We run a rehabilitation engineering course with a plain workshop of our own. We need a powered lower-body exoskeleton, with a stand, in which paraplegic volunteers can practise a slow walk between handrails under supervision.

1. Two a year, each for one wearer of up to 70 kg. We supply a body scan. The first wearer measures 412 mm from hip to knee, 425 mm from knee to ankle and 72 mm from ankle to sole.
2. It must swing a limp leg (thigh 7 kg, shank 3.25 kg, foot 1 kg) at 100 degrees a second or more at the hip and 140 at the knee, in half-hour sessions indoors.
3. Travel: hip at least 75 degrees forward and 15 back, knee 90, ankle 15 each way. No fault may force the knee more than 5 degrees past straight.
4. Loads: 60 Nm sideways at the hip on one leg; 100 Nm at the ankle when rolling over the toes. The lifted foot must still clear the floor.
5. It must pass between handrails 700 mm apart.
6. Supply: 24 V and 400 W, with short peaks of 30 A, through our tether. Its socket has an M20x1 panel thread. The gait computer stays at the console.
7. If power fails or someone presses stop, the standing wearer must not sink. Only the console may restart it.
8. A helper opens and closes it without tools.
9. The stand holds the empty machine with its feet off the floor, rolls through a 900 mm door and releases the machine whole. Together they weigh at most 35 kg.
10. We do repairs ourselves, with hand tools and a small press.
11. Aim for 20,000 euros each in parts and outside work.
12. The maker is a small prototype shop with the usual suppliers for machining, sheet work, casting, moulding, printing, gears, textiles, electronics and heat treatment.

The designer's answer:

**What the legs ask for**

I start with the limp leg, held straight and level. About the hip, the wearer's part is (7 kg x 0.18 m + 3.25 x 0.59 + 1 x 0.91) x 9.81 = 40 Nm. The frame's own leg brings that to an estimated 63 Nm. A slow stride should need 21 to 28 Nm for a moment. The same sum at the knee gives 11 Nm, or 16 to 17 with the frame.

Standing is a separate case. With the knee bent 4 degrees, its axis lies 15 mm off the line from hip to ankle, and 15 mm x 690 N = 10 Nm. The frame's weight brings that to between 11 and 12. At 13 degrees the offset is 47 mm and the knee needs nearly 40 Nm. So I let the drives steer the legs while a nearly straight stance leg carries the wearer. Lifting him from a chair would need much larger drives, and the brief doesn't ask for it.

**Four drives inside 700 mm**

A motor in line with the hip axis is the simplest layout. With its brake, though, a suitable motor is 101 mm long, and one on each side would push a 600 mm machine well past the handrails. A screw actuator behind the leg stays narrow, but over 105 degrees of knee bend its lever falls to cos 52.5 = 0.61 of its best at both ends, and it sits where the wearer sits. Strain-wave drives would fit. At some 2,500 euros a set, four would take half the budget.

I choose a worm gear, which turns the motor upright beside the leg. All four joints share one gear: module 1.5, a single-start worm of 18 mm pitch diameter and a stock bronze wheel with 36 teeth. A first stage of 5:1 makes 180:1, as a spur pair at the hip and a small planetary set at the knee.

The hip motor gives 0.24 Nm, and 0.24 x 180 x 0.55 is nearly 24 Nm, which I rate at 23 continuous. At the 15 A limit, with the worm starting at 45 %, it gives 64 Nm. That is 1 Nm above my estimate for the level leg, too little to count on until the leg has been weighed. The knee gives 12.2 Nm, only just enough for the stance at 4 degrees, and 40 at its limit. Speeds are 3600 / 180 = 20 rpm, or 120 degrees a second, at the hip and 160 at the knee.

At 64 Nm the teeth carry 64 / 0.0271 = 2.4 kN, which becomes thrust along the worm, so the worm runs in angular contact bearings. The hip's two shaft bearings sit 24.5 mm apart. The sideways 60 Nm loads each with 60 / 0.0245 = 2.4 kN.

A polished worm with a 4.8 degree lead doesn't lock while it runs, so each drive gets a brake that closes without current. The hip's holds 0.4 x 180 = 72 Nm. The knee's sits on the worm itself and holds 0.6 x 36 = 22 Nm before any help from friction. A lip seal keeps the worm's grease off it.

**Letting the hips sway**

A rigid hip would stop the wearer from shifting his weight. A free one would drop the pelvis to its stops. At 10 degrees that is 440 mm between pivots x sin 10 = 76 mm, while I plan to lift the toe only 50, and the legs would reach about 750 mm across. I set the stops at 6 degrees, which the handrails allow. Even there, 440 x sin 6 = 46 mm would leave the toe just 4. So each hip rocks on a 10 mm polyurethane pad of about 12 Nm a degree. Under 60 Nm it gives 5 degrees, the far side drops 38 mm and 12 mm of clearance remains.

A tube round the back ties the two hips together, on horns 48 mm above the pivots. The hard stop on one side can then act for both, which puts up to 60 / 0.048 = 1250 N into the tube. Its rear run lies 152 mm behind the pins, so an 18 x 2.5 mm section sees 190 Nm / 417 mm³ = 456 MPa. Plain S355 would yield. I use quenched and tempered 42CrMo4, which yields at 750 MPa or more.

**From pelvis to sole**

The hip bases are 8 mm 7075 plates, screwed through a 6 mm aluminium band that runs round the back of the pelvis. Steel sleeves take the screw load past the nylon shell.

Each thigh strut is a 25 x 1.4 mm steel tube over a 22 mm one, cross-drilled at the wearer's length, so one pattern suits the next wearer. Even 100 Nm on the outer tube alone, at a bolt hole, is 100 Nm / 415 mm³ = 240 MPa against 355. The edge of the hole sees two to three times as much, so its fatigue life has still to be worked out. The shank strut is 7075, tapered toward the ankle to save mass where it swings furthest. On the inner side an unpowered steel hinge joins the two cuffs in line with the knee.

I leave the ankle without a motor. Every kilogram there costs 0.84 m x 9.81 = 8 Nm at the hip of a level leg. A spring of 23 N on a 63 mm lever gives 1.4 Nm, against about 1.1 Nm from plate and foot, and lifts the toes. The outer ankle bar takes the 100 Nm through two bolts 105 mm apart, 950 N each. I estimate 360 MPa at the root of its spring horn, so it is 42CrMo4, hardened after bending.

The foot plate is worst off with the whole wearer on the tip of the toe. In 5 mm 5052 I estimate 176 MPa, against a yield of 193, which is too little for a walking step. So it is 6 mm 6061, folded soft and then hardened, with its pivot holes reamed last. That gives at most 176 x 5 / 6 = 147 MPa. The frame's 19 kg bring it to 187, and a fifth more for the shock of a slow step to 224, against 240. The plate gains 0.1 kg, which leaves the hip 1 Nm to spare with the leg held level, a lift that walking doesn't ask for. A 25 mm hook-and-loop strap over the instep, glued and riveted to both lugs, keeps the limp foot on its plate.

**Stops that suit one body**

Electric limits can fail, so solid stops end the travel. At the hip a 6 mm hardened dowel runs in an arc slot at 25 mm radius and takes 64 / 0.025 = 2.6 kN. A screwed-in piece sets the extension at 20 degrees. At the knee a small screwed plate ends it 2 degrees past straight. Both pieces can be exchanged for another wearer.

**Making two a year**

No mould pays at this number. Laminated shells would need a cast and a lay-up for each wearer; I print them in PA12 straight from the scan. The cuffs have 4 mm backs and 1.2 mm fronts that a hand bends open. Housings are milled from 6061 plate, which avoids patterns, and this asks for a wheel pocket and shaft bearing seat that one set-up can reach. Brackets and plates are cut by laser, and folded where needed. Shafts are turned and ground. Motors, brakes, wheels, bearings and potentiometers are bought.

**Wiring, assembly and service**

Two boards stand ahead of the chest. Two harnesses run from them to a terminal strip on each thigh, and leads go on down the struts under cable ties. All motors at rated current take 2 x 4.5 + 2 x 3.5 = 16 A, or 384 W. The four open brakes add 24 W. That makes 408 W, so the amplifiers share one limit: 15 A, and 28 A in a short peak. It serves the stance leg first, at the cost of some torque in the swinging one. The gait computer must then slow the stride too, since a joint that lags its command trips the stop. The stop button drops a self-holding relay, and the brakes close.

The back of the corset is bolted into the stand first. Each hip drive, built on the bench, is hung on its swing pin; thigh tube, knee, cuffs and foot follow from above down. The tie tube and the front shell come last. A screwdriver slot in each sensor pin zeroes its joint.

The stand is telescoping square steel tube. Two screws a side release the machine. The lead of the left hip's zero switch passes over the stand's arm, so its plug is pulled first.

**Against the brief**

- Wearer and lengths: built to 70 kg and the three lengths given; the fit is to be tested, above all at the right thigh, which has two straps to the left's three.
- Speed: 120 and 160 degrees a second by calculation at rated torque, against 100 and 140. The 28 Nm peaks lie above the hip's rated 23, so the speed there isn't shown and must first be worked out from the motor's curve. That speed and the motors' heat over half an hour are to be tested.
- Travel: met, with hip 87 forward and 20 back, knee 105, ankle 20 each way. The knee stops 2 degrees past straight; what a fault can force there is to be tested, because each 0.4 mm crushed at the stop gives a degree more.
- Loads: to be tested. The foot plate is the weak spot, at an estimated 224 MPa of 240 in a slow step on the tip of the toe. A harder drop isn't in that sum, nor is fatigue over many steps, which I must work out before release; if it governs, the plate has to be thicker.
- Foot clearance: 12 mm by hand sum; to be tested, with the instep straps closed. Without them a limp foot could lift off and leave its plate hanging.
- Handrails: met by calculation, about 600 mm over knees and cables with the legs plumb, and some 672 overall with the legs swayed 5 degrees. The stops act at 6 degrees: at 16 mm a degree, 672 + 16 = 688 mm. That width is to be measured.
- Supply: kept to by the amplifiers' common limit. The M20x1 tether socket sits on a plate beside the boards. 15 A is 360 W, which leaves 40 W for boards and brakes, and 28 A leaves 2 of the 30 A. Whether the walk gets by on that is to be tested: one leg at both its own current limits would take 29 A and leave nothing for the other, though a slow walk shouldn't load all four motors at once.
- Holding: met for the planned stance with the knee at 4 degrees, missed at deeper bends. 13 degrees ask for nearly 40 Nm and the brake holds 22, so the rest would lean on worm friction, and a greased worm mustn't carry a person. The knee needs a brake of 1.5 Nm: 1.5 x 36 = 54 Nm. That holds to about 18 degrees; the gait program must keep weight off a knee bent further. Its larger seat at the foot of the worm tube has still to be worked out, and it may weigh only 0.2 kg more, or it uses up the 1 Nm that the hip has to spare with the leg level. Restart is from the console only.
- No tools: met, with hooks and hook-and-loop straps. The leg plugs must be pulled off by hand before the front comes away.
- Stand: met. It is 770 mm wide, or 800 with the castors turned out. With the legs plumb the soles hang 84 mm up, and the toes 23 mm when fully dropped.
- Mass: estimated at 27 to 30 kg, so it must be weighed.
- Repairs: met with hand tools, and with the press for tight fits such as bushes, the hip shaft and the knee's outer cheek.
- Price: not costed; quotes for parts and outside work must come in before release. The shared worm gear, the stock wheels and the absence of moulds serve it.

The model that follows still lacks the larger knee brake. I won't release it until that is in, the fatigue of the foot plate and the thigh tube is worked out, and the quotes have come.

design.py (build123d, millimetres) builds the pieces and their assembly, and ends with product, the parts list, where each made piece names the folder of its shop programs. Its other words: bodies: what moves as one, the first standing still; joins: how the copies of a body hold; joints: a tree, each at 0 in the pose drawn; stops: copies that meet at the end of a range; loops: pins that close a linkage; couples: gears, screws, belts and cables; springs: their two ends; cables: drawn only; order: each copy with the way it comes from, and how far; show: about six seconds of the product at work; bends: pressed aside as the other moves; yearly: how many are made in a year; spec: the ratings, loads, sizes and flows of such a product; drives: what moves each axis; tools: tool points with their payload. Part 1 of 5:

FILE: design.py
"""Active lower-body exoskeleton with DC worm drives at hips and knees, hanging in its stand.

The wearer faces -y and the left leg is at +x. A leg is drawn as the left one: x outward from the
middle of its strut, y to the rear, z up from the joint. Pieces that are seen from the side are
drawn with X to the rear, Y up and Z outward.
"""

import math
from bisect import bisect
from collections import namedtuple
from contextlib import contextmanager

from build123d import *


# ---------------------------------------------------------------- axes
SWING_X, SWING_Z = 220, 1053  # the fore-and-aft pivot on the corset
STRUT_X, HIP_DROP = 230, 45
THIGH, SHANK = 412, 425
POSE = {"left": dict(swing=-1, hip=3, knee=14, ankle=8), "right": dict(swing=1, hip=1.5, knee=1.5, ankle=0)}
# The hip stop and the knee's stop plate are exchanged to suit the wearer: they can be cut for up to 30 and 10 degrees.
HIP_EXTENSION, KNEE_EXTENSION = 20, 2  # past straight, where steel meets
SWING_RANGE, HIP_RANGE, KNEE_RANGE, ANKLE_RANGE = 6, (-HIP_EXTENSION, 87), (-KNEE_EXTENSION, 105), 20  # the shells of hip and thigh meet at 93 degrees

# ---------------------------------------------------------------- stand
POST_X, RAIL_TOP, RAIL_FRONT, RAIL_REAR = 370, 85, -407, 243
TUBE, TUBE_WALL, INNER_TUBE, INNER_WALL = 30, 2, 25, 1.5
POST_TOP, RISER_FOOT, ARM_Z, ARM_END, SLEEVE_END = 935, 800, 1147, 215, 297
BRACE_TOP, BRACE_ANGLE = 185, 33
POST_PIN_Z, SLEEVE_PIN_X = 905, 278
CASTOR_PAD, CASTOR_STEM, CASTOR_WHEEL, CASTOR_TRAIL = 12, 10, 32, 14
FLANGE_T = 5

# ---------------------------------------------------------------- shells
# Rows: z, then x from and to, y from and to, and how full the section is (2 is an ellipse).
CORSET = [(990, -187, 187, -127, 134, 2.6), (1040, -187, 187, -124, 134, 2.6), (1110, -185, 185, -116, 128, 2.6),
          (1190, -175, 175, -106, 122, 2.5), (1260, -186, 186, -106, 134, 2.5), (1315, -203, 203, -101, 146, 2.6),
          (1370, -205, 205, -88, 150, 2.6), (1440, -201, 201, -62, 150, 2.6)]
THIGH_CUFF = [(30, -165, -49, -43, 60, 2.1), (130, -177, -45, -43, 76, 2.1), (200, -183, -40, -43, 88, 2.1),
              (265, -191, -36, -42, 104, 2.1), (330, -205, -34, -43, 120, 2.1), (390, -212, -34, -45, 126, 2.1)]
SHANK_CUFF = [(-392, -77, 2, -24, 52, 2.1), (-340, -83, 2, -26, 57, 2.1), (-243, -102, -1, -32, 68, 2.1),
              (-168, -115, -8, -36, 70, 2.1), (-80, -128, -27, -37, 62, 2.1)]
# Trim lines: the angle from the front toward the outer side, and z there.
FRONT_LOW = [(0, 1035), (12, 1036), (25, 1042), (38, 1058), (48, 1067), (62, 1056), (86, 1050)]
FRONT_HIGH = [(0, 1413), (31, 1412), (50, 1406), (62, 1394), (72, 1372), (86, 1325)]
FRONT_SEAM = [(-96, 1040), (-80, 1060), (-69, 1104), (-52, 1161), (-18, 1243), (-24, 1300), (-24, 1338), (-8, 1375)]  # y, z
BACK_LOW = [(56, 1062), (70, 1042), (85, 1038), (105, 1022), (130, 1010), (180, 1010)]
BACK_HIGH = [(56, 1338), (80, 1338), (95, 1327), (108, 1352), (122, 1408), (145, 1433), (180, 1436)]
THIGH_LOW = [(-35, 70), (0, 66), (50, 61), (90, 68), (150, 92), (210, 92), (265, 66), (296, 44), (318, 66), (340, 76)]
THIGH_HIGH = [(-35, 310), (-10, 336), (20, 363), (55, 376), (95, 376), (144, 350), (190, 326), (240, 308), (284, 287), (340, 310)]
SHANK_LOW = [(18, -378), (90, -378), (180, -372), (290, -384), (360, -386), (398, -380)]
SHANK_HIGH = [(18, -118), (45, -108), (72, -92), (110, -106), (160, -130), (215, -126), (262, -96), (295, -92), (330, -106), (365, -115), (398, -116)]
WALL, LAP_GAP, LAP_WIDTH = 4, 1, 22
FLAP, FLAP_GRIP, FLAP_FADE = 1.2, 2, 20  # the fronts of the cuffs are thin, and a hand bends them open; the wall under a rivet there; degrees to the full wall
BOSS_D, RIVET_D, RIVET_SPOT = 11, 3, 6.6
LINING_T, LINING_EDGE, LINING_SEAM, PORE_D, PORE_PITCH = 4, 1, 0.5, 3, 32  # the lining ends so far inside the trim lines, and its panels lie so far apart
WAIST_SEAM, RIB_SEAM, CHEST_SEAM, THIGH_SEAM, SHANK_SEAM = 1200, 1255, 1312, 220, -205  # where the panels meet
SPINE_STRIP_W, SPINE_STRIP_T = 32, 1

# ---------------------------------------------------------------- straps
WEB, CUFF_STRAP_W, CORSET_STRAP_W, DROOP, STITCH_IN = 2, 30, 20, 18, 2.5
TAB_L, TAB_W, TAB_PITCH, TAB_LIFT, STRAP_LEAD = 22, 34, 16, 2.5, 8
STRIP_W, STRIP_X, CENTRE_STRIP_W = 50, 29, 22
STRIP_HEIGHTS = (1040, 1075, 1130, 1190, 1260, 1315, 1365, 1409)
END_L, END_OVER, HOOK_T, HOOK_R, HOOK_PITCH, HOOK_THROAT, BACK_TAB_L, BACK_TAB_TURNS = 38, 10, 2, 9, 26, -115, 28, (0, -70, 0, 0)
HOOK_EYE, END_STEP, CHEST_STRAP_Z, CHEST_STRAP_SLOPE = 4.5, 25, 1316, 8
STUD_D, STUD_HEAD_D, STUD_HEAD, STUD_PLAY, PULL_TAB_L, BRACKET_LIP = 6, 10, 1, 0.5, 62, 5

# ---------------------------------------------------------------- pelvis
BAND_X, BAND_T, BAND_Z, BAND_W, BAND_FRONT = 182, 6, 1141, 54, -33  # the pelvic band
BASE_X, BASE_T, BASE_W, BASE_TOP = BAND_X + BAND_T, 8, 66, 1168
BASE_BOLTS, FLANGE_BOLTS = [(y, z) for y in (-24, 24) for z in (1125, 1157)], [(y, BAND_Z) for y in (-24, 24)]
BACKING_X, BACKING_T, BACKING_W, PAD_RIM, LIMITER_D = 170, 8, 60, 4, 10
EAR_Y, EAR_R, EAR_BLEND, BASE_FOOT = 25, 13, 6.5, -20
HORN_STOP, HORN_TOP = (42, 58), 62  # the flat of the swing block that lies down on the base at the end of the outward swing; above it the horn is cut back, to pass under the stand's flange
BUFFER_T, BUFFER_H, BUFFER_SQUEEZE = 10, 38, 0.2  # the spring pad between base and swing block
BLOCK_IN, BLOCK_OUT, BLOCK_W = SWING_X - BASE_X - BASE_T - BUFFER_T + BUFFER_SQUEEZE, 14.5, 40
SWING_PIN_D, SWING_BUSH_D, SWING_BUSH_L, SWING_FLANGE = 10, 14, 14, 4.9
TIE_D, TIE_WALL, TIE_UP, TIE_BEND, COLLAR_D, COLLAR_L, TIE_BUSH_D, TIE_BUSH_L = 18, 2.5, 48, 72, 26, 9, 20, 15
TIE_PATH = [(SWING_X, -31), (SWING_X, 72), (115, 152)]  # its way round the back
SWITCH_UP, SWITCH_X, SWITCH_D, SWITCH_H = 23, 41, 18, 22
HARNESS_D, SENSOR_CABLE_D, MOTOR_LEAD_D, BRAKE_LEAD_D, SUPPLY_D = 8, 6, 5.5, 2.5, 8
HARNESS_TIE, ZIP_W, ZIP_T = (-28, 1100), 2.5, 1  # the cable ties
STAY_W, BACK_STAY_T = 60, 3  # the stay over the back seam

# ---------------------------------------------------------------- worm gear of all four drives
MODULE, WHEEL_TEETH, WHEEL_FACE, WORM_D, PRESSURE, BACKLASH = 1.5, 36, 10, 18, 20, 0.1
HELIX = math.degrees(math.asin(MODULE / WORM_D))
LEAD = math.pi * MODULE / math.cos(math.radians(HELIX))
WHEEL_D = WHEEL_TEETH * LEAD / math.pi
CENTRES = round((WHEEL_D + WORM_D) / 2, 1)
WORM_HALF, WORM_SHOULDER, WORM_ROOT_FLAT, WORM_CHAMFER, STUB_BORE = 12, 15, 1.0, 3, 7
WHEEL_RIM, WHEEL_OUTSIDE, RIM_INSIDE = 14, 58, 43  # WHEEL_FACE is the width of the web and hub
WORM_BEARING, INNER_BEARING, OUTER_BEARING = (8, 22, 7), (20, 32, 7), (15, 28, 7)  # ISO 15 bearings 708, and 6804 and 6902 of the knee
HIP_INNER_BEARING, HIP_OUTER_BEARING = (20, 37, 9), (15, 35, 11)  # 6904 and 6202: 24.5 apart, they bear a tilt of 90 Nm
WORM_SEAT = WORM_SHOULDER + WORM_BEARING[2]
K6, PRESS, SHIM, LEAD_IN = 0.008, 0.05, 0.5, 0.5
HEX, HEX_CORNERS, HEX_PLAY = 17, 19, 0.05
CHEEK_HEX, CHEEK_HEX_CORNERS, CHEEK_PRESS = 24, 27.5, 0.03  # the knee shaft's larger hexagon
CASE_HALF, POCKET_D, POCKET_FLOOR, RIM_FLOOR = 14, 59, -6, -7.5
WHEEL_HUB = -5.5
INNER_SEAT, OUTER_SEAT = WHEEL_HUB - INNER_BEARING[2], WHEEL_FACE / 2 + SHIM
HIP_INNER_SEAT, HIP_OUTER_SEAT, HIP_BOSS_R, HIP_BOSS_FACE = WHEEL_HUB - HIP_INNER_BEARING[2], 9, 32, -16
NUT_D, NUT_PITCH, NUT_L = 24, 1, 5
SEAL, SEAL_GRIP, SPANNER_HOLE, SPANNER_PCD, DRAIN_D = (7, 14, 4), 0.2, 2, 18, 2  # the lip seal over the knee's brake
BRAKE_D, HIP_BRAKE_L, KNEE_BRAKE_L, BRAKE_PCD, BRAKE_HUB_D, BRAKE_HUB_L = 30, 30, 20, 21, 14, 10  # they close when the current is off
COLLAR_OD, SHAFT_BORE = 23, 6.5
PIN_D, PIN_L, PIN_THREAD, PIN_FLAT, PIN_SLOT = 4, 81, 20, 1.5, 1
POT_D, POT_T, CAP_D, CAP_T, CAP_PCD = 22, 3.8, 40, 6.5, 31  # a 22 mm potentiometer under each cap
CAP_RECESS, CAP_LEAD, O_RING = 5, 6.5, (18, 1.5)

# ---------------------------------------------------------------- hip
HIP_PLANE = 22  # the worm's plane, out from the strut
RING_R, RING_IN, RING_LOBE, HIP_BODY_R, HIP_FLOOR = 50, 2, 55, 38, -38
ARM_FRONT, ARM_REAR, ARM_FOOT, ARM_NECK, ARM_HALF = -32, 24, -145, 16.5, 25
SHIELD_IN, SHIELD_REAR = 12, 21.2  # the wall that the arm keeps outside the spur gear
ARM_HOLES = [(-15, -66), (12, -72), (-3, -86), (-15, -104), (14, -100), (0, -118)]
HIP_COVER_D, HIP_COVER_PCD, HIP_COVER_TOP, HIP_SCREW_ANGLES = 90, 76, 28, (60, 120, 240, 300)
SPUR_MODULE, PINION_TEETH, GEAR_TEETH, SPUR_FACE, SPUR_BACKLASH = 0.4, 18, 90, 6, 0.04
SPUR_CENTRES = SPUR_MODULE * (PINION_TEETH + GEAR_TEETH) / 2
MOTOR_X = -20.1
MOTOR_Y = CENTRES + math.sqrt(SPUR_CENTRES ** 2 - MOTOR_X ** 2)
MOTOR_D, MOTOR_L, MOTOR_PILOT, MOTOR_PCD, MOTOR_SHAFT, MOTOR_ANGLES, MOTOR_TURN = 40, 71, 15, 26, 4, (-90, 0, 90), 160
GEAR_CASE_H, GEAR_CASE_FLOOR, GEAR_CASE_IN, GEAR_CASE_FRONT, GEAR_CASE_OUT, GEAR_CASE_BACK, MOTOR_ROOM, GEAR_ROOM = 18, 4, -42, -14, 22, 64, 16.5, 19.2
CASE_SCREWS, CASE_SCREW_Z, CASE_DOWEL_Y, CASE_DOWEL = (-8, 2), HIP_FLOOR - 11.5, 10, (3, 20)
CASE_DOWEL_SEAT, DRIFT_HOLE = 10, 5
LID_T, LID_FRONT, LID_GAP, LID_SCREWS = 1.5, 6, 0.3, [(-37.5, 31), (2, 60)]  # the gear guard
GEAR_Z, GEAR_HUB, HIP_WORM_END, GEAR_PIN_D = 39, 6, 51, 2.5
DOWEL_D, DOWEL_L, DOWEL_OUT, DOWEL_R, SLOT_W, SLOT_DEEP, OVERRUN = 6, 20, 5.5, 25, 6.5, 4.5, 1.5  # the hip's hard stop
SLOT_START, HIP_STOP_T, HIP_STOP_SCREW, HIP_STOP_PLAY = 36, 4, 42, 0.1  # the exchangeable end of the slot
INNER_PLATE_T, SOCKET_HEAD, SOCKET_SQUARE, SOCKET_END, SOCKET_DEPTH = 5, 16, 30, -195, 55
SOCKET_SCREWS, SOCKET_SCREW_Z, SOCKET_PIN_Z, SEAT_SCREWS = (-18, 18), ARM_FOOT + 8, -178, [(2, -20.5), (2, 20.5)]
SEAT_T, SEAT_RING, SEAT_RING_R, SEAT_HOLE, BLANK_T, DOME_AT, BLANK_SCREW = 5, (-60, -68), 25, 34, 6, (-39, -47), (-6, -38)
STRIP_TOP, STRIP_L, STRIP_BLOCK, STRIP_PITCH, STRIP_SCREWS = -102, 100, (16, 20), 8, (-112, -128)
KEY_W, KEY_L, KEYWAY_TOP = 6, 18, 12.8  # DIN 6885 A 6 x 6 x 18

# ---------------------------------------------------------------- thigh, measured up from the knee
THIGH_TUBE_D, THIGH_TUBE_WALL, THIGH_TUBE_FOOT = 25, 1.4, 91
THIGH_TUBE_TOP = THIGH + SOCKET_END + SOCKET_DEPTH
STEM_D, STEM_WALL, STEM_FOOT, STEM_TOP, STEM_PINS = 22, 1.5, 26, 188, (132, 174)
CLAMP_Z, CLAMP_T, BRACKET_Z, BRACKET_T, BRACKET_W = 106, 2, 325, 4, 30
BAR_T, BAR_W, BAR_EYE, HINGE_X, BAR_PLAY = 3, 16, 11, -171.5, 0.25
BUSH_D, BUSH_RIM, BUSH_FLANGE = 8, 2, 1.5

# ---------------------------------------------------------------- knee
KNEE_PLANE, KNEE_BODY_R, WORM_TUBE_D, TUBE_FOOT, TUBE_TOP, TUBE_BLEND = 30, 38, 35, -53, 29, 5
CUP_D, CUP_RIM, CUP_TOP, CUP_FLOOR_T = 58, 45, 60, 3
KNEE_MOTOR_D, KNEE_MOTOR_L, KNEE_MOTOR_PILOT, KNEE_MOTOR_PCD, KNEE_MOTOR_ANGLES = 45, 28, 10, 19, (0, 120, 240)
PLANET_D, PLANET_L, PLANET_Z, PLANET_RATIO, CARRIER_D, CARRIER_L = 28, 12, 23.5, 5, 14, 6.5  # the planetary set between motor and worm
BRAKE_PLATE_T, BRAKE_PLATE_REAR, BRAKE_PLATE_SCREWS, GLAND_D, GLAND_L = 3, 19, [(x, 15) for x in (-10.5, 10.5)], 12, 11
KNEE_WORM_END, KNEE_WORM_TAIL, STUB_FLAT = 42, 29.5, 0.5
KNEE_COVER_D, KNEE_COVER_PCD, KNEE_COVER_TOP, KNEE_SCREW_ANGLES = 73, 66, 22, (30, 100, 260, 330)
TAB_IN, TAB_OUT, TAB_HALF, TAB_TOP, TAB_BOLTS, SPACER_FOOT = -8, -3, 7, 90, (67, 83), 60
HUB_HALF, HUB_R, HUB_FRONT, HEAD_D, HEAD_FOOT, HEAD_TOP, HEAD_PIN = 11, 20, -20, 30, 23, 47, 37
STOP_PLATE_T, STOP_PLATE_TOP, STOP_SCREWS = 3, 14, [(x, z) for x in (-5.5, 5.5) for z in (9.5, -12.5)]
CHEEK_T, CHEEK_R, CHEEK_IN, CHEEK_BOLTS, TERMINAL_SCREWS = 4, 21, HUB_HALF + SHIM, (-35, -57), (-68, -95)
KNEE_TERMINAL_L, KNEE_TERMINAL_PITCH, CUP_TURN, CUP_LEAD_Z, CUP_SCREW_ANGLES = 34, 3.5, 55, 52, (135, 225)
TUBE_SCREW_ANGLES = [CUP_TURN + a for a in CUP_SCREW_ANGLES]  # in line with those of the cup
KNUCKLE_LIP = 1  # the shoulder of the knuckle's bore
BLOCK_TOP, BLOCK_FOOT, BLOCK_FRONT, BLOCK_REAR = -26, -66, -25, 17
STOP_PLATE_FOOT = (BLOCK_TOP + (STOP_PLATE_T - HUB_FRONT) * math.sin(math.radians(KNEE_EXTENSION))) / math.cos(math.radians(KNEE_EXTENSION))

# ---------------------------------------------------------------- shank and foot
LEAN, TAPER, STRUT_D, STRUT_BORE, SPIGOT_D, SPIGOT_UP, SHOULDER, STRUT_L = 5, 1, 24, 10, 17, 18, 22, 278
ANKLE_BAR_T, ANKLE_BAR_W, BAR_START, BAR_BEND, STRUT_BOLTS = 4, 26, 148, 288, (157, 262)  # along the strut's outer line
BAR_BEND_R, HORN_ROOT_ABOVE, HORN_ROOT_BELOW = 10, 8, 20  # the ankle bar's bend, and the rounds at the root of its horn
STAY_X, STAY_T, STAY_BAR_W, STAY_BOW = 42, 4, 11, (50, -115)
CUFF_SPACER, CUFF_SCREWS = 8, (80, 174)
INNER_BAR_X, INNER_BAR_RIVETS = -85, (-346, -368)
FOOT_T, FOOT_BEND, FOOT_DROP, FOOT_HALF, HEEL, TOE, TOE_OUT, FOOT_WAIST = 6, 6.5, 72, 55, 42, -192, 22, -98
LUG_REAR, OUTER_RIM_FRONT, INNER_RIM_FRONT, FOOT_RIM = 26, -150, -62, 5
ANKLE_BUSH_D, FOOT_SEAM_Y, ENGRAVED = 10, -45, (0.2, 0.3)
STOP_R, SPRING_TOP, SPRING_FOOT, SPRING_D, SPRING_WIRE = 32, (-58, 58), (-68, -54), 16, 1.6
SPRING_COILS, SPRING_FREE, POST_D, POST_L, POST_GROOVE = 26, 75, 10, 12, 9.5
PAD_T, TREAD_T, CELL_D, CELLS = 4, 5, 16, [(0, -140), (-26, 12), (26, 12)]  # the force sensors
INSTEP_W, INSTEP_Y, INSTEP_Z, INSTEP_RIVETS = 25, -42, -54, (-48, -36)  # the strap over the instep, and its rivets in the lugs

# ---------------------------------------------------------------- boards
POWER_T, SERVO_T, BOARD_H, BOARD_Z, BOARD_BRACKET_Y, BOARD_BRACKET_T, STANDOFF = 2, 1.6, 106, 1261, -110, 2, 14
POWER_SPAN, SERVO_SPAN, BOARD_GAP = (-96, 114), (-90, 58), 18
POWER_HOLES = [(x, y) for x in (-84, 84) for y in (-4, 30)]
SERVO_HOLES = [(x, y) for x in (-85, 53) for y in (-48, 48)]
SOCKET_AT, SOCKET_D, PLATE_SCREWS = (-143, 34), 20, [(-107, 26), (-107, 42)]

CORE = {3: 2.5, 4: 3.3, 5: 4.2, 6: 5, 8: 6.8}  # tap drills
CLEAR = {3: 3.4, 4: 4.5, 5: 5.5, 6: 6.6, 8: 9}
CLOSE_5, CLOSE_6, TUBE_PLAY = 5.3, 6.4, 0.12  # ISO 273 fine holes for bolts that work in shear; the play round a precision tube
FITTED_5 = 5.1  # for the two bolts that take the ankle's moment
SINK = {3: 6.8, 4: 9, 5: 11.2, 6: 13.5}  # ISO 10642 heads
X, Y, Z = Vector(1, 0, 0), Vector(0, 1, 0), Vector(0, 0, 1)
SIDE = Plane((0, 0, 0), Y, X).location
BOTTOM = (Align.CENTER, Align.CENTER, Align.MIN)


# ================================================================ ways of drawing
FEATURES = {"holes": []}  # what the last piece was built from; the machine programs read it


def sin(a):
    return math.sin(math.radians(a))


def cos(a):
    return math.cos(math.radians(a))


def tan(a):
    return math.tan(math.radians(a))


def circle_of(d, angles):
    return [(d / 2 * cos(a), d / 2 * sin(a)) for a in angles]


def facing(at, way):
    """The place at a point whose z looks along way."""
    way = Vector(way).normalized()
    return Plane(at, (Z if abs(way.Z) < 0.9 else Y).cross(way), way).location


def point_of(place, *at):
    return (place * Pos(*at)).position if at else place.position


def way_of(place, way):
    return point_of(place, *way) - place.position


def section(*corners):
    """The half section of a turned piece, from its lowest inner corner outward: (r, z), or (r, z, chamfer)."""
    points = []
    for k, corner in enumerate(corners):
        here = Vector(corner[:2])
        others = (corners[k - 1], corners[(k + 1) % len(corners)]) if len(corner) > 2 else ()
        points += [here + (Vector(o[:2]) - here).normalized() * corner[2] for o in others] or [here]
    with BuildSketch(Plane.XZ) as half:
        Polygon(*points, align=None)
    FEATURES["section"] = half.sketch
    return half.sketch


def outline(*corners, plane=Plane.XY):
    """A closed outline, anticlockwise: (x, y), or (x, y, radius) where the corner is rounded."""
    with BuildSketch(plane) as shape:
        Polygon(*[c[:2] for c in corners], align=None)
        for c in corners:
            if len(c) > 2:
                fillet(shape.vertices().sort_by_distance((*c[:2], 0))[0], c[2])
    return shape.sketch


def belt(*circles, plane=Plane.XY):
    """The outline that a belt takes round circles (x, y, radius), listed anticlockwise."""
    spans = []
    for (x0, y0, r0), (x1, y1, r1) in zip(circles, circles[1:] + circles[:1]):
        out = math.degrees(math.atan2(y1 - y0, x1 - x0) - math.acos((r0 - r1) / math.hypot(x1 - x0, y1 - y0)))
        spans.append((out, (x0 + r0 * cos(out), y0 + r0 * sin(out)), (x1 + r1 * cos(out), y1 + r1 * sin(out))))
    with BuildSketch(plane) as shape:
        with BuildLine():
            for k, (x, y, r) in enumerate(circles):
                middle = spans[k - 1][0] + (spans[k][0] - spans[k - 1][0]) % 360 / 2
                ThreePointArc(spans[k - 1][2], (x + r * cos(middle), y + r * sin(middle)), spans[k][1])
                Line(*spans[k][1:])
        make_face()
    return shape.sketch


def round_corners(shape, *corners):
    """Rounds the corners of a sketch in the making that lie nearest to (x, y, radius)."""
    for x, y, radius in corners:
        fillet(shape.vertices().sort_by_distance((x, y, 0))[0], radius)


def rod(at, along, d, length, start=0.0):
    return Solid.make_cylinder(d / 2, length - start, Plane(Vector(at) + Vector(along) * start, z_dir=along))


def drill_point(at, along, d, depth):
    return Solid.make_cone(d / 2, 0, d / 2 * tan(31), Plane(Vector(at) + Vector(along) * depth, z_dir=along))


def drill(at, along, d, depth, blind=False, ream=False, sink=0):
    """A drilled hole, through depth of metal or blind to that depth; reamed, or countersunk to sink across."""
    tools = [rod(at, along, d, depth if blind else depth + 0.4, -0.4)]
    tools += [drill_point(at, along, d, depth)] if blind else []
    tools += [Solid.make_cone(sink / 2, 0, sink / 2, Plane(at, z_dir=along))] if sink else []
    for tool in tools:
        add(tool, mode=Mode.SUBTRACT)
    FEATURES["holes"].append(dict(at=Vector(at), along=Vector(along), d=d, depth=depth, blind=blind, ream=ream, sink=sink, tap=0))


def tap(at, along, m, length, blind=True):
    """A tapped hole, plain at the thread's major diameter; a blind one is drilled two pitches deeper."""
    depth = length + 2 * (m - CORE[m]) if blind else length
    tools = [rod(at, along, m, length if blind else length + 0.4, -0.4)]
    tools += [rod(at, along, CORE[m], depth), drill_point(at, along, CORE[m], depth)] if blind else []
    for tool in tools:
        add(tool, mode=Mode.SUBTRACT)
    FEATURES["holes"].append(dict(at=Vector(at), along=Vector(along), d=CORE[m], depth=depth, blind=blind, ream=False, sink=0, tap=m, length=length))


def lead_in(at, along, d):
    """The chamfer at the mouth of a bore."""
    add(Solid.make_cone(d / 2 + LEAD_IN, d / 2 - LEAD_IN, 2 * LEAD_IN, Plane(Vector(at), z_dir=along)), mode=Mode.SUBTRACT)


def other_hand(part):
    """The right-hand piece to a left-hand one."""
    with BuildPart() as right:
        add(part)
        mirror(about=Plane.YZ, mode=Mode.REPLACE)
    for hole in FEATURES["holes"]:
        hole.update({key: Vector(-hole[key].X, hole[key].Y, hole[key].Z) for key in ("at", "along")})
    if "blank" in FEATURES:
        FEATURES["blank"] = FEATURES["blank"].mirror(Plane.YZ)
        FEATURES["bends"] = [(-x, *rest) for x, *rest in FEATURES["bends"]]
        FEATURES["base"] = -FEATURES["base"]
    return right.part


def tube(d, wall, length, square=False, mitres=(0, 0)):
    """A sawn length of round or square tube along Z."""
    with BuildPart() as stock:
        with BuildSketch(Plane.XY.offset(-2 * d)):
            for size, corner, mode in ((d, wall + 1, Mode.ADD), (d - 2 * wall, 1, Mode.SUBTRACT)):
                RectangleRounded(size, size, corner, mode=mode) if square else Circle(size / 2, mode=mode)
        extrude(amount=length + 4 * d)
        for z, mitre, keep in zip((0, length), mitres, (Keep.TOP, Keep.BOTTOM)):
            split(bisect_by=Plane((0, 0, z), z_dir=(-sin(mitre), 0, cos(mitre))), keep=keep)
    FEATURES["tube"] = dict(d=d, wall=wall, length=length, square=square, mitres=mitres)
    return stock.part


def gear_outline(module, teeth, tip_r, root_r, backlash):
    """Involute teeth, the first centred on +X."""
    pitch_r = module * teeth / 2
    base_r = pitch_r * cos(PRESSURE)

    def involute(r):
        return math.degrees(math.tan(a := math.acos(min(1, base_r / r))) - a)

    def half(r):
        return 90 / teeth - math.degrees(backlash / 2 / pitch_r) + involute(pitch_r) - involute(r)

    low = base_r if base_r > root_r + 0.1 else root_r
    radii = (low, (low + tip_r) / 2, tip_r)
    with BuildSketch() as shape:
        with BuildLine():
            for k in range(teeth):
                def at(r, side, k=k):
                    a = k * 360 / teeth + side * half(r)
                    return r * cos(a), r * sin(a)
                ThreePointArc(*[at(r, -1) for r in radii])
                ThreePointArc(at(tip_r, -1), at(tip_r, 0), at(tip_r, 1))
                ThreePointArc(*[at(r, 1) for r in radii[::-1]])
                Polyline(*([at(low, 1), at(root_r, 1), at(root_r, -1, k + 1), at(low, -1, k + 1)] if low > root_r else [at(low, 1), at(low, -1, k + 1)]))
        make_face()
    return shape.sketch


# ---------------------------------------------------------------- bent sheet and straps
Strip = namedtuple("Strip", "place runs t")  # runs: a flat length, a bend (angle, inner radius), a flat length, ...


def k_factor(radius, t):
    return 0.38 if radius <= t else 0.43 if radius <= 3 * t else 0.5


def allowance(angle, radius, t):
    return math.radians(abs(angle)) * (radius + k_factor(radius, t) * t)


def bend_centre(angle, radius, t):
    return radius + t if angle > 0 else -radius


def past_bend(angle, radius, t):
    """From the end of one flat to the start of the next; a positive angle folds up."""
    centre = bend_centre(angle, radius, t)
    return Pos(0, 0, centre) * Rot(0, -angle, 0) * Pos(0, 0, -centre)


def flats(strip):
    """Each flat of a strip: where it starts in the blank, its length, and its place."""
    x, place, found = 0, strip.place, []
    for length, bend in zip(strip.runs[::2], [*strip.runs[1::2], None]):
        found.append((x, length, place))
        if bend:
            x, place = x + length + allowance(*bend, strip.t), place * Pos(length, 0, 0) * past_bend(*bend, strip.t)
    return found


def blank_length(strip):
    return sum(flats(strip)[-1][:2])


def on(strip, x, y=0.0, z=0.0):
    """The place on a strip's underside of a point in its blank; a negative x counts back from the end."""
    x += blank_length(strip) if x < 0 else 0
    start, _, place = max((f for f in flats(strip) if f[0] <= x), key=lambda f: f[0])
    return place * Pos(x - start, y, z)


def bends_of(strip):
    return [(x + length + allowance(*bend, strip.t) / 2, *bend) for (x, length, _), bend in zip(flats(strip), strip.runs[1::2])]


def strip_through(points, across, t, radius=None):
    """The strip whose underside runs through the points; without a radius its bends are as wide as they can be."""
    points, across = [Vector(p) for p in points], Vector(across)
    legs = [b - a for a, b in zip(points, points[1:])]
    runs, used = [], 0
    for k, (a, b) in enumerate(zip(legs, legs[1:])):
        angle = round(math.degrees(math.atan2(b.dot(a.cross(across).normalized()), b.dot(a.normalized()))), 2)
        room = min(a.length - 2 * STRAP_LEAD if k == 0 else a.length / 2, b.length - 2 * STRAP_LEAD if k == len(legs) - 2 else b.length / 2) - 0.6 * t
        inner = radius or max(t, min(400, math.floor(room / tan(abs(angle) / 2) - t * (angle > 0))))
        reach = abs(bend_centre(angle, inner, t)) * tan(abs(angle) / 2)
        runs, used = runs + [a.length - used - reach, (angle, inner)], reach
    return Strip(Plane(points[0], legs[0], legs[0].cross(across)).location, runs + [legs[-1].length - used], t)


def layer_on(strip, first, last):
    """A second layer that lies on a strip from one of its flats to another."""
    runs = [(r[0], r[1] - math.copysign(strip.t, r[0])) if isinstance(r, tuple) else r for r in strip.runs[2 * first:2 * last + 1]]
    return Strip(flats(strip)[first][2] * Pos(0, 0, strip.t), runs, strip.t)


def stitch_groove(*corners):
    """The groove in which a seam runs round inside the outline of a strap or tab."""
    points = [Vector(c[:2]) for c in corners]
    inward = [Z.cross(b - a).normalized() for a, b in zip(points, points[1:] + points[:1])]

    def inset(by):
        return [tuple(p + (inward[k - 1] + inward[k]) * by / (1 + inward[k - 1].dot(inward[k])))[:2] for k, p in enumerate(points)]
    (wide, deep), middle = ENGRAVED, inset(STITCH_IN)
    FEATURES["seam"] = list(zip(middle, middle[1:] + middle[:1]))
    with BuildSketch(Plane.XY.offset(WEB)) as seam:
        Polygon(*inset(STITCH_IN - wide / 2), align=None)
        Polygon(*inset(STITCH_IN + wide / 2), align=None, mode=Mode.SUBTRACT)
    return extrude(seam.sketch, -deep, mode=Mode.PRIVATE)


def folded(blank, t, bends, base=0.5, run_out=False, groove=None):
    """A blank folded along lines across X: (x, angle, inner radius). The flat at x = base stays where it is.
    run_out: the blank's edges cross the bends aslant."""
    FEATURES.update(blank=blank, t=t, bends=bends, base=base)
    plate, parts, far = extrude(blank, t, dir=Z, mode=Mode.PRIVATE), [], 2000
    plate = plate - groove if groove else plate

    def slice_of(x0, x1):
        return (plate & Solid.make_box(abs(x1 - x0), 2 * far, 3 * t, Plane((min(x0, x1), -far, -t)))).solids()

    def cuts_at(x, toward):
        return [f for s in slice_of(x, toward) for f in s.faces() if f.bounding_box().size.X < 1e-4 and abs(f.center().X - x) < 1e-4]

    def turned_cut(x, hinge, angle):
        box = cuts_at(x, base)[0].bounding_box()
        return Wire.make_polygon([(hinge.position.X, y, z) for y, z in ((box.min.Y, 0), (box.max.Y, 0), (box.max.Y, t), (box.min.Y, t))]).rotate(hinge, angle)

    ends = []
    for way in (1, -1):
        ahead, place = sorted((b for b in bends if (b[0] - base) * way > 0), key=lambda b: b[0] * way), Location()
        edges = [(x - way * allowance(a, r, t) / 2, x + way * allowance(a, r, t) / 2) for x, a, r in ahead] + [(way * far,)]
        ends.append(edges[0][0])
        for (_, angle, radius), (start, end), following in zip(ahead, edges, edges[1:]):
            hinge = Axis((start, 0, bend_centre(angle, radius, t)), Y * (-way if angle > 0 else way))
            if run_out:
                parts.append(place * Solid.make_loft([turned_cut(start + (end - start) * k / 8, hinge, abs(angle) * k / 8) for k in range(9)]))
            else:
                parts += [place * Solid.revolve(cut, abs(angle), hinge) for cut in cuts_at(start, end)]
            place = place * Pos(hinge.position) * Rot(0, -way * angle, 0) * Pos(-hinge.position) * Pos(start - end, 0, 0)
            parts += [place * s for s in slice_of(end, following[0])]
    middle = slice_of(*ends)
    return middle[0].fuse(*middle[1:], *parts, tol=1e-4).clean() if parts else middle[0]


def strap(strip, width, holes=(), ends=(1, 1), stitched=False):
    """A strip of one width with rounded corners, and holes (x in the blank or back from its end, y, d)."""
    length = blank_length(strip)
    corners = (0, -width / 2, ends[0]), (length, -width / 2, ends[1]), (length, width / 2, ends[1]), (0, width / 2, ends[0])
    with BuildSketch() as blank:
        add(outline(*corners))
        for x, y, d in holes:
            with Locations((x % length, y)):
                Circle(d / 2, mode=Mode.SUBTRACT)
    return folded(blank.sketch, strip.t, bends_of(strip), groove=stitch_groove(*corners) if stitched else None)


# ---------------------------------------------------------------- shells
def curve(pairs):
    """A smooth function through (x, value) pairs that never overshoots them."""
    xs, vs = zip(*pairs)
    rates = [(b - a) / (q - p) for a, b, p, q in zip(vs, vs[1:], xs, xs[1:])]
    slopes = [rates[0], *(2 * p * q / (p + q) if p * q > 0 else 0 for p, q in zip(rates, rates[1:])), rates[-1]]

    def value(x):
        k = min(max(bisect(xs, x) - 1, 0), len(rates) - 1)
        h = xs[k + 1] - xs[k]
        t = (x - xs[k]) / h
        return (1 - t) ** 2 * ((1 + 2 * t) * vs[k] + t * h * slopes[k]) + t * t * ((3 - 2 * t) * vs[k + 1] + (t - 1) * h * slopes[k + 1])
    return value


class Skin:
    """The outer face of a shell, through its rows, round a straight middle line."""

    def __init__(self, rows):
        self.sizes = [curve([(r[0], r[k]) for r in rows]) for k in range(1, 6)]
        self.middle = [curve([(r[0], (r[k] + r[k + 1]) / 2) for r in (rows[0], rows[-1])]) for k in (1, 3)]

    def point(self, turn, z, out=0.0):
        (x0, x1, y0, y1, n), (x, y), s, c = [f(z) for f in self.sizes], [f(z) for f in self.middle], sin(turn), cos(turn)
        a, b = x1 - x if s > 0 else x - x0, y - y0 if c > 0 else y1 - y
        u, v = abs(s / a) ** (n - 1) / a, abs(c / b) ** (n - 1) / b
        r = (abs(s / a) ** n + abs(c / b) ** n) ** (-1 / n) + out * math.hypot(u, v) / (u * abs(s) + v * abs(c))
        return Vector(x + r * s, y - r * c, z)

    def seat(self, turn, z, out=0.0):
        """The place on the skin whose z stands square to it."""
        here = self.point(turn, z, out)
        along, up = self.point(turn + 0.1, z, out) - here, self.point(turn, z + 0.1, out) - here
        return Plane(here, along, along.cross(up)).location

    def touch(self, way, z):
        """The point at a height where the section looks along a level way."""
        (x0, x1, y0, y1, n), (x, y) = [f(z) for f in self.sizes], [f(z) for f in self.middle]
        a, b, power = (x1 if way.X > 0 else x0) - x, (y1 if way.Y > 0 else y0) - y, n / (n - 1)
        reach = ((a * way.X) ** power + (b * way.Y) ** power) ** (1 / power)
        return Vector(x + a * (a * way.X / reach) ** (power - 1), y + b * (b * way.Y / reach) ** (power - 1), z)

    def band(self, z0, z1, turns=range(-180, 180, 3), out=0.0):
        return [self.point(turn, z0 + (z1 - z0) * k / 4, out) for turn in turns for k in range(5)]

    def gap(self, place, out=0.0):
        """How far the skin lies below a place."""
        for step in range(80):
            p = point_of(place, 0, 0, -step / 2)
            x, y = (f(p.Z) for f in self.middle)
            q = self.point(math.degrees(math.atan2(p.X - x, y - p.Y)), p.Z, out)
            if math.hypot(p.X - x, p.Y - y) <= math.hypot(q.X - x, q.Y - y):
                return step / 2

    def shell(self, low, high, out=lambda turn: 0, inset=0.0, wall=lambda turn, z: WALL, step=8):
        """The wall between two trim lines, lofted through upright sections; out(turn) lifts or sinks it."""
        first, last, sections = low[0][0] + inset * (low[0][0] == 0), low[-1][0] - inset * (low[-1][0] == 180), []
        low, high, count = curve(low), curve(high), max(16, round((last - first) / step))
        for turn in (first + (last - first) * k / count for k in range(count + 1)):
            heights = [low(turn) + (high(turn) - low(turn)) * k / 11 for k in range(12)]
            outer, inner = ([self.point(turn, z, out(turn) - inside * wall(turn, z)) for z in heights] for inside in (0, 1))
            sections.append(Wire([Edge.make_spline(outer, parameters=list(range(12))), Edge.make_line(outer[-1], inner[-1]),
                                  Edge.make_spline(inner[::-1], parameters=list(range(12))), Edge.make_line(inner[0], outer[0])]))
        return Solid.make_loft(sections)


class Panel:
    """A panel of lining, which is cut flat and rolled into its shell. It runs straight through two heights of the skin, simplified: the glue draws it onto the shell between them.
    edges: below and above, a trim line or the height of a seam; ends: the turns at which each of the two begins and ends."""

    def __init__(self, skin, out, heights, edges, ends):
        self.skin, self.out, self.heights, self.ends = skin, out, heights, ends
        self.edges = [curve([(turn, z + way * LINING_EDGE) for turn, z in edge] if isinstance(edge, list) else [(turn, edge + way * LINING_SEAM / 2) for turn in (0, 360)])
                      for edge, way in zip(edges, (1, -1))]

    def at(self, turn, z):
        """A point of the glued face, and the way from there toward the wearer."""
        out = way_of(self.skin.seat(turn, sum(self.heights) / 2), X).cross(Z)
        low, high = (self.skin.touch(out, height) + out * self.out for height in self.heights)
        return low + (high - low) * ((z - low.Z) / (high.Z - low.Z)), (high - low).cross(Z.cross(out)).normalized()

    def spot(self, along, up):
        """The same, at a share of the panel's length and height."""
        turns = [first + (last - first) * along for first, last in self.ends]
        low, high = (edge(turn) for edge, turn in zip(self.edges, turns))
        return self.at(turns[0] + (turns[1] - turns[0]) * up, low + (high - low) * up)

    def pores(self):
        """In staggered rows, from the upper edge down."""
        middle, found = [self.spot(k / 24, 0.5)[0] for k in range(25)], []
        columns = round(sum((b - a).length for a, b in zip(middle, middle[1:])) / PORE_PITCH)
        for column in range(columns):
            along = (column + 0.5) / columns
            tall = (self.spot(along, 1)[0] - self.spot(along, 0)[0]).length
            found += [self.spot(along, 1 - down / tall) for down in range(PORE_PITCH // 2 * (1 + column % 2), int(tall) - 3 * PORE_D, PORE_PITCH)]
        return found

    def face(self, depth=0):
        """The glued face, or the one so far in from it."""
        count = round((self.ends[0][1] - self.ends[0][0]) / 2)
        spots = [[self.spot(k / count, j / 4) for j in range(5)] for k in range(count + 1)]
        return Face.make_surface_from_array_of_points([[point + way * depth for point, way in rib] for rib in spots], tol=0.02, min_deg=3)

    def sheet(self):
        outer, inner = self.face(), self.face(LINING_T)
        return Solid(Shell([outer, inner, *map(Face.make_surface_from_curves, outer.edges(), inner.edges())]))


def wrapped(points, normals, lead, tail, t, plane=Plane.XY, fixed=None, radius=None):
    """A strip drawn tight round points, in a plane: one flat for each normal (degrees from the front, outward).
    It starts lead before it first touches and ends tail after it last does; fixed gives flats whose distance is set."""
    flat = [(p.X, p.Y) for p in (plane.to_local_coords(p) for p in points)]
    touch = [max(flat, key=lambda p: p[0] * sin(a) - p[1] * cos(a)) for a in normals]
    reach = [(fixed or {}).get(a, x * sin(a) - y * cos(a) + 0.3) for a, (x, y) in zip(normals, touch)]
    corners = [((p * cos(b) - q * cos(a)) / sin(a - b), (p * sin(b) - q * sin(a)) / sin(a - b)) for a, b, p, q in zip(normals, normals[1:], reach, reach[1:])]
    way = 1 if normals[1] > normals[0] else -1

    def end(k, more):
        a, along = normals[k], touch[k][0] * cos(normals[k]) + touch[k][1] * sin(normals[k]) + more * way
        return reach[k] * sin(a) + along * cos(a), along * sin(a) - reach[k] * cos(a)
    return strip_through([plane.from_local_coords(p) for p in (end(0, -lead), *corners, end(-1, tail))], plane.z_dir * way, t, radius)


Seat = namedtuple("Seat", "place kind size grip", defaults=[WALL])  # a flat pad on a shell; kind: "rivet", "screw" (passes through) or "insert"
INSERT_L = 5


def add_seats(skin, seats, out=0.0):
    """Pads on the shell in the making, each with its hole, and a flat inside for the rivet's head."""
    pads, cuts = [], []
    for place, kind, size, wall in seats:
        at, down, d = place.position, way_of(place, -Z), BOSS_D + 2 * (size > 3)
        grip = INSERT_L if kind == "insert" else wall
        pads.append(rod(at, down, d, max(grip, skin.gap(place, out) + 0.75 * wall)))
        cuts.append([rod(at, down, d + 1, 0, -6), rod(at, down, size + {"rivet": 0.2, "screw": 0.5, "insert": 1}[kind], 40, -1)])
        if kind != "insert":
            cuts[-1].append(rod(at, down, RIVET_SPOT + 2 * (size - 3) if kind == "rivet" else d + 2, 40, grip))
    add(pads)
    for k in range(3):
        if tools := [c[k] for c in cuts if len(c) > k]:
            add(tools, mode=Mode.SUBTRACT)


# ================================================================ where straps, bars and brackets lie
TRUNK, THIGH_SKIN, SHANK_SKIN = Skin(CORSET), Skin(THIGH_CUFF), Skin(SHANK_CUFF)
LAP = -(WALL + LAP_GAP)  # a shell that passes under another lies so much further in


def cuff_strap(skin, z, normals, over=()):
    """Its last tab stands on pads, so that the rivets' heads lie sunk in the cuff's inner face."""
    way = Vector(sin(normals[-1]), -cos(normals[-1]), 0)
    pads = [skin.touch(way, z + side * TAB_W / 2) + way * TAB_LIFT for side in (1, -1)]
    return wrapped(skin.band(z - TAB_W / 2, z + TAB_W / 2) + pads + list(over), normals, STRAP_LEAD, STRAP_LEAD, WEB, Plane.XY.offset(z))


def under_strap(strip):
    """The loop tape of a cuff strap: it is riveted at the strip's end and stops short of its first flat."""
    first = max(strip.runs[2], 3)
    return Strip(flats(strip)[1][2] * Pos(strip.runs[2] - first, 0, 0), [first, *strip.runs[3:]], WEB)


def tongue(strip, tail=()):
    """The hook tape: it is riveted at the strip's start and is pressed onto the loop tape; tail is its loose end."""
    layer = layer_on(strip, 0, 3)
    return layer._replace(runs=[*layer.runs[:-1], layer.runs[-1] + (tail[0] if tail else 3), *tail[1:]])


def tab_places(strip):
    """Where the tongue and the loop tape lie on the cuff."""
    return on(strip, STRAP_LEAD, 0, WEB), on(strip, -STRAP_LEAD)


def tab_grips(strip):
    """The wall under the tongue's tab and under the loop tape's; on the thigh, the second lies on the flap."""
    return WALL, FLAP_GRIP if strip in THIGH_STRAPS.values() else WALL


def tab_seats(strip):
    return [[Seat(place * Pos(0, y, 0), "rivet", RIVET_D, grip) for y in (-TAB_PITCH / 2, TAB_PITCH / 2)] for place, grip in zip(tab_places(strip), tab_grips(strip))]


def corset_strap(z, slope, normals, tail):
    plane = Plane((0, 0, z), (cos(slope), 0, -sin(slope)), (sin(slope), 0, cos(slope)))
    near = [p for k in range(-4, 2) for p in TRUNK.band(z + 20 * k, z + 20 * k + 16, range(0, 96, 2))]
    return wrapped([p for p in near if abs((p - plane.origin).dot(plane.z_dir)) < CORSET_STRAP_W / 2 + 2], normals, STRAP_LEAD, tail, WEB, plane)


def chest_strap(over):
    """It falls toward the rear, passes over the lap stud and the side seam, and closes the top of the corset."""
    plane = Plane((0, 0, CHEST_STRAP_Z), X, (0, sin(CHEST_STRAP_SLOPE), cos(CHEST_STRAP_SLOPE)))
    near = [p for k in range(-1, 2) for p in TRUNK.band(CHEST_STRAP_Z + 20 * k, CHEST_STRAP_Z + 20 * k + 16, range(0, 96, 2))]
    return wrapped([p for p in near if abs((p - plane.origin).dot(plane.z_dir)) < CORSET_STRAP_W / 2 + 2] + over, (11, 38, 66, 90), STRAP_LEAD, 0, WEB, plane)


UPPER_BAR = strip_through([(-181.5, 0, 162), (-169, 0, 52), (HINGE_X, 0, 24), (HINGE_X, 0, -BAR_EYE)], Y * -1, BAR_T, 6)
LOWER_X = HINGE_X + BAR_PLAY + BAR_T
LOWER_BAR = strip_through([(LOWER_X, 0, BAR_EYE), (LOWER_X, 0, -34), (-134, 0, -68), (-117.5, 0, -158)], Y * -1, BAR_T, 6)
UPPER_BAR_RIVETS, LOWER_BAR_RIVETS = (14, 86), (-10, -44)
THIGH_STRAPS = {"low": cuff_strap(THIGH_SKIN, 104, (-128, -94, -64, -34, -3), [point_of(on(UPPER_BAR, 42, y, BAR_T)) for y in (-8, 8)]),
                "middle": cuff_strap(THIGH_SKIN, 186, (-116, -88, -60, -32, -3)),
                "top": cuff_strap(THIGH_SKIN, 262, (-100, -70, -40, -10, 20))}
SHANK_STRAPS = {"top": cuff_strap(SHANK_SKIN, -206, (-92, -56, -28, 0, 26, 62)), "low": cuff_strap(SHANK_SKIN, -314, (-94, -56, -28, 0, 26, 64))}
THIGH_TONGUES = {"low": tongue(THIGH_STRAPS["low"], (16, (-36, 20), 52)), "middle": tongue(THIGH_STRAPS["middle"]), "top": tongue(THIGH_STRAPS["top"])}
DROOPING_TONGUE = tongue(THIGH_STRAPS["low"], (42,))
SHANK_TONGUES = {"top": tongue(SHANK_STRAPS["top"]), "low": tongue(SHANK_STRAPS["low"], (8, (-8, 40), 42))}

INNER_PLATE_X = HIP_PLANE + GEAR_CASE_IN - INNER_PLATE_T
CUFF_BRACKET = wrapped(THIGH_SKIN.band(BRACKET_Z - 16, BRACKET_Z + 16), (90, 60, 22), -16, 16, BRACKET_T, Plane.XY.offset(BRACKET_Z), {90: INNER_PLATE_X - BRACKET_T, 60: -21}, 2 * BRACKET_T)
BRACKET_SCREWS, BRACKET_CUFF_SCREWS = [(8, -8), (8, 8)], (-9, -24)
CLAMP_FOOT, CLAMP_LOOP, CLAMP_LEG, CLAMP_BEND = 50, 283, 17, 3
CLAMP_LINE = wrapped(THIGH_SKIN.band(CLAMP_Z - 16, CLAMP_Z + 16), (CLAMP_FOOT, 0), -23, 0, CLAMP_T, Plane.XY.offset(CLAMP_Z), {0: THIGH_TUBE_D / 2})


def clamp_strip():
    """The band round the thigh tube: a foot on the cuff, a leg, the loop, and a second leg that the screws draw in."""
    corner = on(CLAMP_LINE, 0).position + way_of(CLAMP_LINE.place, X) * ((-THIGH_TUBE_D / 2 - CLAMP_LINE.place.position.Y) / way_of(CLAMP_LINE.place, X).Y)
    legs = strip_through([corner - Vector(cos(CLAMP_FOOT), sin(CLAMP_FOOT), 0) * 32, corner, (0, -THIGH_TUBE_D / 2, CLAMP_Z)], Z, CLAMP_T, CLAMP_BEND)
    return Strip(legs.place, [*legs.runs, (-CLAMP_LOOP, THIGH_TUBE_D / 2), 2, (CLAMP_LOOP - 180, CLAMP_BEND), CLAMP_LEG], CLAMP_T)


CUFF_CLAMP = clamp_strip()
CLAMP_CUFF_SCREWS, CLAMP_SCREW_X, CLAMP_SCREWS = [(9, -7), (9, 7)], -25, (-8, 8)

STRUT_FRAME = Pos(0, 0, (BLOCK_TOP + BLOCK_FOOT) / 2) * Rot(0, -LEAN, 0) * Pos(0, 0, -SHOULDER)  # on the strut's shoulder
STRUT_LINE = STRUT_FRAME * Pos(STRUT_D / 2, 0, 0) * Rot(0, TAPER, 0)  # down its outer side
ANKLE_BAR_X = point_of(STRUT_LINE, 0, 0, -BAR_BEND).X
ANKLE_BAR = strip_through([point_of(STRUT_LINE, 0, 0, -BAR_START), point_of(STRUT_LINE, 0, 0, -BAR_BEND), (ANKLE_BAR_X, 0, -SHANK - BAR_EYE)], Y, ANKLE_BAR_T, BAR_BEND_R)
STAY = strip_through([(STAY_X, 0, CHEEK_BOLTS[1] + 6), (STAY_X, 0, -78), (STAY_BOW[0], 0, STAY_BOW[1]),
                      *(point_of(STRUT_LINE, ANKLE_BAR_T, 0, -STRUT_BOLTS[1] + s) for s in (22, -7))], Y, STAY_T, 6)
LUG_IN, LUG_OUT = INNER_BAR_X + BAR_PLAY, ANKLE_BAR_X + ANKLE_BAR_T + BAR_PLAY + FOOT_T  # the outer faces of the foot's lugs
# The loop tape rises inside the outer lug, the hook tape inside the inner one, and they meet on top of the instep.
INSTEP_STRAP, INSTEP_TONGUE = (
    strip_through([(x, INSTEP_Y, INSTEP_Z - STRAP_LEAD), (x, INSTEP_Y, -34), (top, INSTEP_Y, high), (end, INSTEP_Y, high)], across, WEB, 10)
    for x, top, end, high, across in ((LUG_OUT - FOOT_T - WEB, 12, -42, 4, -Y), (LUG_IN + FOOT_T + WEB, -52, 4, 4 + WEB, Y)))

def strut_across(down):
    """How far a bolt runs through the strut, so far down its outer line."""
    return STRUT_D - 2 * down * tan(TAPER) + 0.2


LINING_RIVET = THIGH_SKIN.seat(75, 198, 2)
THIGH_SEATS = ([Seat(on(UPPER_BAR, x), "rivet", 4) for x in UPPER_BAR_RIVETS] + [Seat(on(CUFF_BRACKET, x), "insert", 4) for x in BRACKET_CUFF_SCREWS]
               + [Seat(on(CUFF_CLAMP, x, y), "insert", 4) for x, y in CLAMP_CUFF_SCREWS] + [Seat(LINING_RIVET, "rivet", RIVET_D)])
SHANK_SEATS = ([Seat(on(LOWER_BAR, x), "rivet", 4) for x in LOWER_BAR_RIVETS] + [Seat(facing((INNER_BAR_X, 0, z), -X), "rivet", 4) for z in INNER_BAR_RIVETS]
               + [Seat(STRUT_LINE * facing((-strut_across(down) - CUFF_SPACER, 0, -down), X), "insert", 5) for down in CUFF_SCREWS])

FRONT_STRIP = strip_through([(STRIP_X, TRUNK.point(0, z).Y - 0.5, z) for z in STRIP_HEIGHTS], -X, WEB)
CENTRE_STRIP = layer_on(FRONT_STRIP, 0, len(STRIP_HEIGHTS) - 2)
CORSET_STRAPS = {"Rib": corset_strap(1232, 0, (10, 38, 72), -4), "Waist": corset_strap(1176, 7, (6, 26, 50), -2), "Hip": corset_strap(1136, 16, (4, 20, 38), -2)}
LAP_SEAT = TRUNK.seat(73, CHEST_STRAP_Z)
CHEST_STRAP = chest_strap([point_of(LAP_SEAT, 0, 0, WALL)])
LOOSE_STRAP = strip_through([(126, -91, 1342), (126, -97, 1316), (126, -127, 1309), (126, -131, 1262), (126, -131, 1222)], X, WEB, 4)
LOOSE_RIVET = (11, -36)
HOOK_RIVET = -6
HOOK_SEATS = [Seat(on(s, HOOK_RIVET) * Pos(HOOK_PITCH, 0, WEB), "insert", 4) for s in (*CORSET_STRAPS.values(), CHEST_STRAP)]
BOARD_BRACKET = wrapped(TRUNK.band(1244, 1316, range(0, 96, 2)), (0, 46), -76, -4, BOARD_BRACKET_T, Plane.XY.offset(BOARD_Z), {0: -BOARD_BRACKET_Y}, 3)
BOARD_BRACKET_SCREWS = [(-11, 38), (-36, 20)]
STOP_SEAT, STOP_BOX, STOP_EARS = TRUNK.seat(56, 1196, 1), (32, 32, 20), (-21, 21)
FRONT_SEATS = ([Seat(on(FRONT_STRIP, x), "rivet", RIVET_D) for x in (10, -10)] + [Seat(on(s, STRAP_LEAD), "rivet", RIVET_D) for s in CORSET_STRAPS.values()]
               + [Seat(on(BOARD_BRACKET, x, y), "insert", 4) for x, y in BOARD_BRACKET_SCREWS] + [Seat(LAP_SEAT, "screw", 4)])
LEFT_FRONT_SEATS = [Seat(on(LOOSE_STRAP, *LOOSE_RIVET), "rivet", RIVET_D)]
RIGHT_FRONT_SEATS = [Seat(on(CHEST_STRAP, STRAP_LEAD), "rivet", RIVET_D)] + [Seat(STOP_SEAT * Pos(x, 0, 0), "insert", 4) for x in STOP_EARS]


def pelvic_band():
    rear = TRUNK.band(BAND_Z - BAND_W / 2, BAND_Z + BAND_W / 2, out=LAP)
    line = wrapped(rear, (90, 135, 180, 225, 270), 0, 0, BAND_T, Plane.XY.offset(BAND_Z), {90: BAND_X, 270: BAND_X}, 50)
    more = line.place.position.Y - BAND_FRONT
    return Strip(line.place * Pos(-more, 0, 0), [line.runs[0] + more, *line.runs[1:-1], line.runs[0] + more], BAND_T)


PELVIC_BAND = pelvic_band()
BAND_RIVETS = [(blank_length(PELVIC_BAND) / 2 - 20, y) for y in (-15, 15)]
BACK_STAY = strip_through([(0, TRUNK.point(180, z, LAP).Y + 1.5, z) for z in (1410, 1325, 1250)], -X, BACK_STAY_T, 40)
BACK_STAY_RIVETS = [(x, -20) for x in (14, -14)]
BACK_SEATS = (HOOK_SEATS + [Seat(LAP_SEAT * Pos(0, 0, -WALL), "insert", 4)] + [Seat(on(PELVIC_BAND, x, y), "rivet", 4) for x, y in BAND_RIVETS]
              + [Seat(on(BACK_STAY, x, y), "rivet", 4) for x, y in BACK_STAY_RIVETS])
FRONT_FRAME = Pos(0, 0, -FRONT_LOW[0][1])
BACK_FRAME = Rot(40, 0, 0) * Rot(0, 0, 44) * Pos(0, 0, -1220)  # the back lies aslant in its own frame, as it is printed


def corset_panel(middle, out, heights, edges, ends):
    """Across both halves of a shell, evenly about the turn middle; ends: where its lower and its upper edge end on the left."""
    edges = [sorted({*edge, *[(2 * middle - turn, z) for turn, z in edge]}) if isinstance(edge, list) else edge for edge in edges]
    return Panel(TRUNK, out, heights, edges, [sorted((turn, 2 * middle - turn)) for turn in ends])


BACK_PANELS = {"low": corset_panel(180, LAP - WALL - 1, (1020, WAIST_SEAM), (BACK_LOW, WAIST_SEAM), (56, 65)),  # 1 further in, to pass over the backing plates
               "waist": corset_panel(180, LAP - WALL, (1210, 1240), (WAIST_SEAM, RIB_SEAM), (65, 68)),
               "ribs": corset_panel(180, LAP - WALL, (1270, CHEST_SEAM), (RIB_SEAM, CHEST_SEAM), (68, 66)),
               "top": corset_panel(180, LAP - WALL, (CHEST_SEAM, 1420), (CHEST_SEAM, BACK_HIGH), (67, 66))}
FRONT_PANELS = {"low": corset_panel(0, -WALL - 0.5, (1080, 1190), (FRONT_LOW, WAIST_SEAM), (46, 59)),
                "middle": corset_panel(0, -WALL - 1, (1215, 1290), (WAIST_SEAM, CHEST_SEAM), (62, 62)),
                "top": corset_panel(0, -WALL, (CHEST_SEAM, 1400), (CHEST_SEAM, FRONT_HIGH), (63, 63))}
THIGH_PANELS = {"low": Panel(THIGH_SKIN, -WALL, (80, 210), (THIGH_LOW, THIGH_SEAM), [(-19, 340)] * 2),
                "top": Panel(THIGH_SKIN, -WALL, (245, 350), (THIGH_SEAM, THIGH_HIGH), [(-19, 340)] * 2)}
SHANK_PANELS = {"low": Panel(SHANK_SKIN, -WALL, (-360, -225), (SHANK_LOW, SHANK_SEAM), [(18, 377)] * 2),
                "top": Panel(SHANK_SKIN, -WALL, (SHANK_SEAM, -110), (SHANK_SEAM, SHANK_HIGH), [(18, 377)] * 2)}
SPINE_STRIP = strip_through([point + way * LINING_T for point, way in [panel.spot(0.5, 0) for panel in BACK_PANELS.values()] + [BACK_PANELS["top"].spot(0.5, 1)]], -X, SPINE_STRIP_T, 20)


# ================================================================ stand
def make_side_rail():
    """Mitred to the cross rails, so that no tube end is open."""
    return tube(TUBE, TUBE_WALL, RAIL_REAR - RAIL_FRONT - TUBE, square=True, mitres=(45, -45))


def make_cross_rail():
    return tube(TUBE, TUBE_WALL, 2 * POST_X, square=True, mitres=(45, -45))
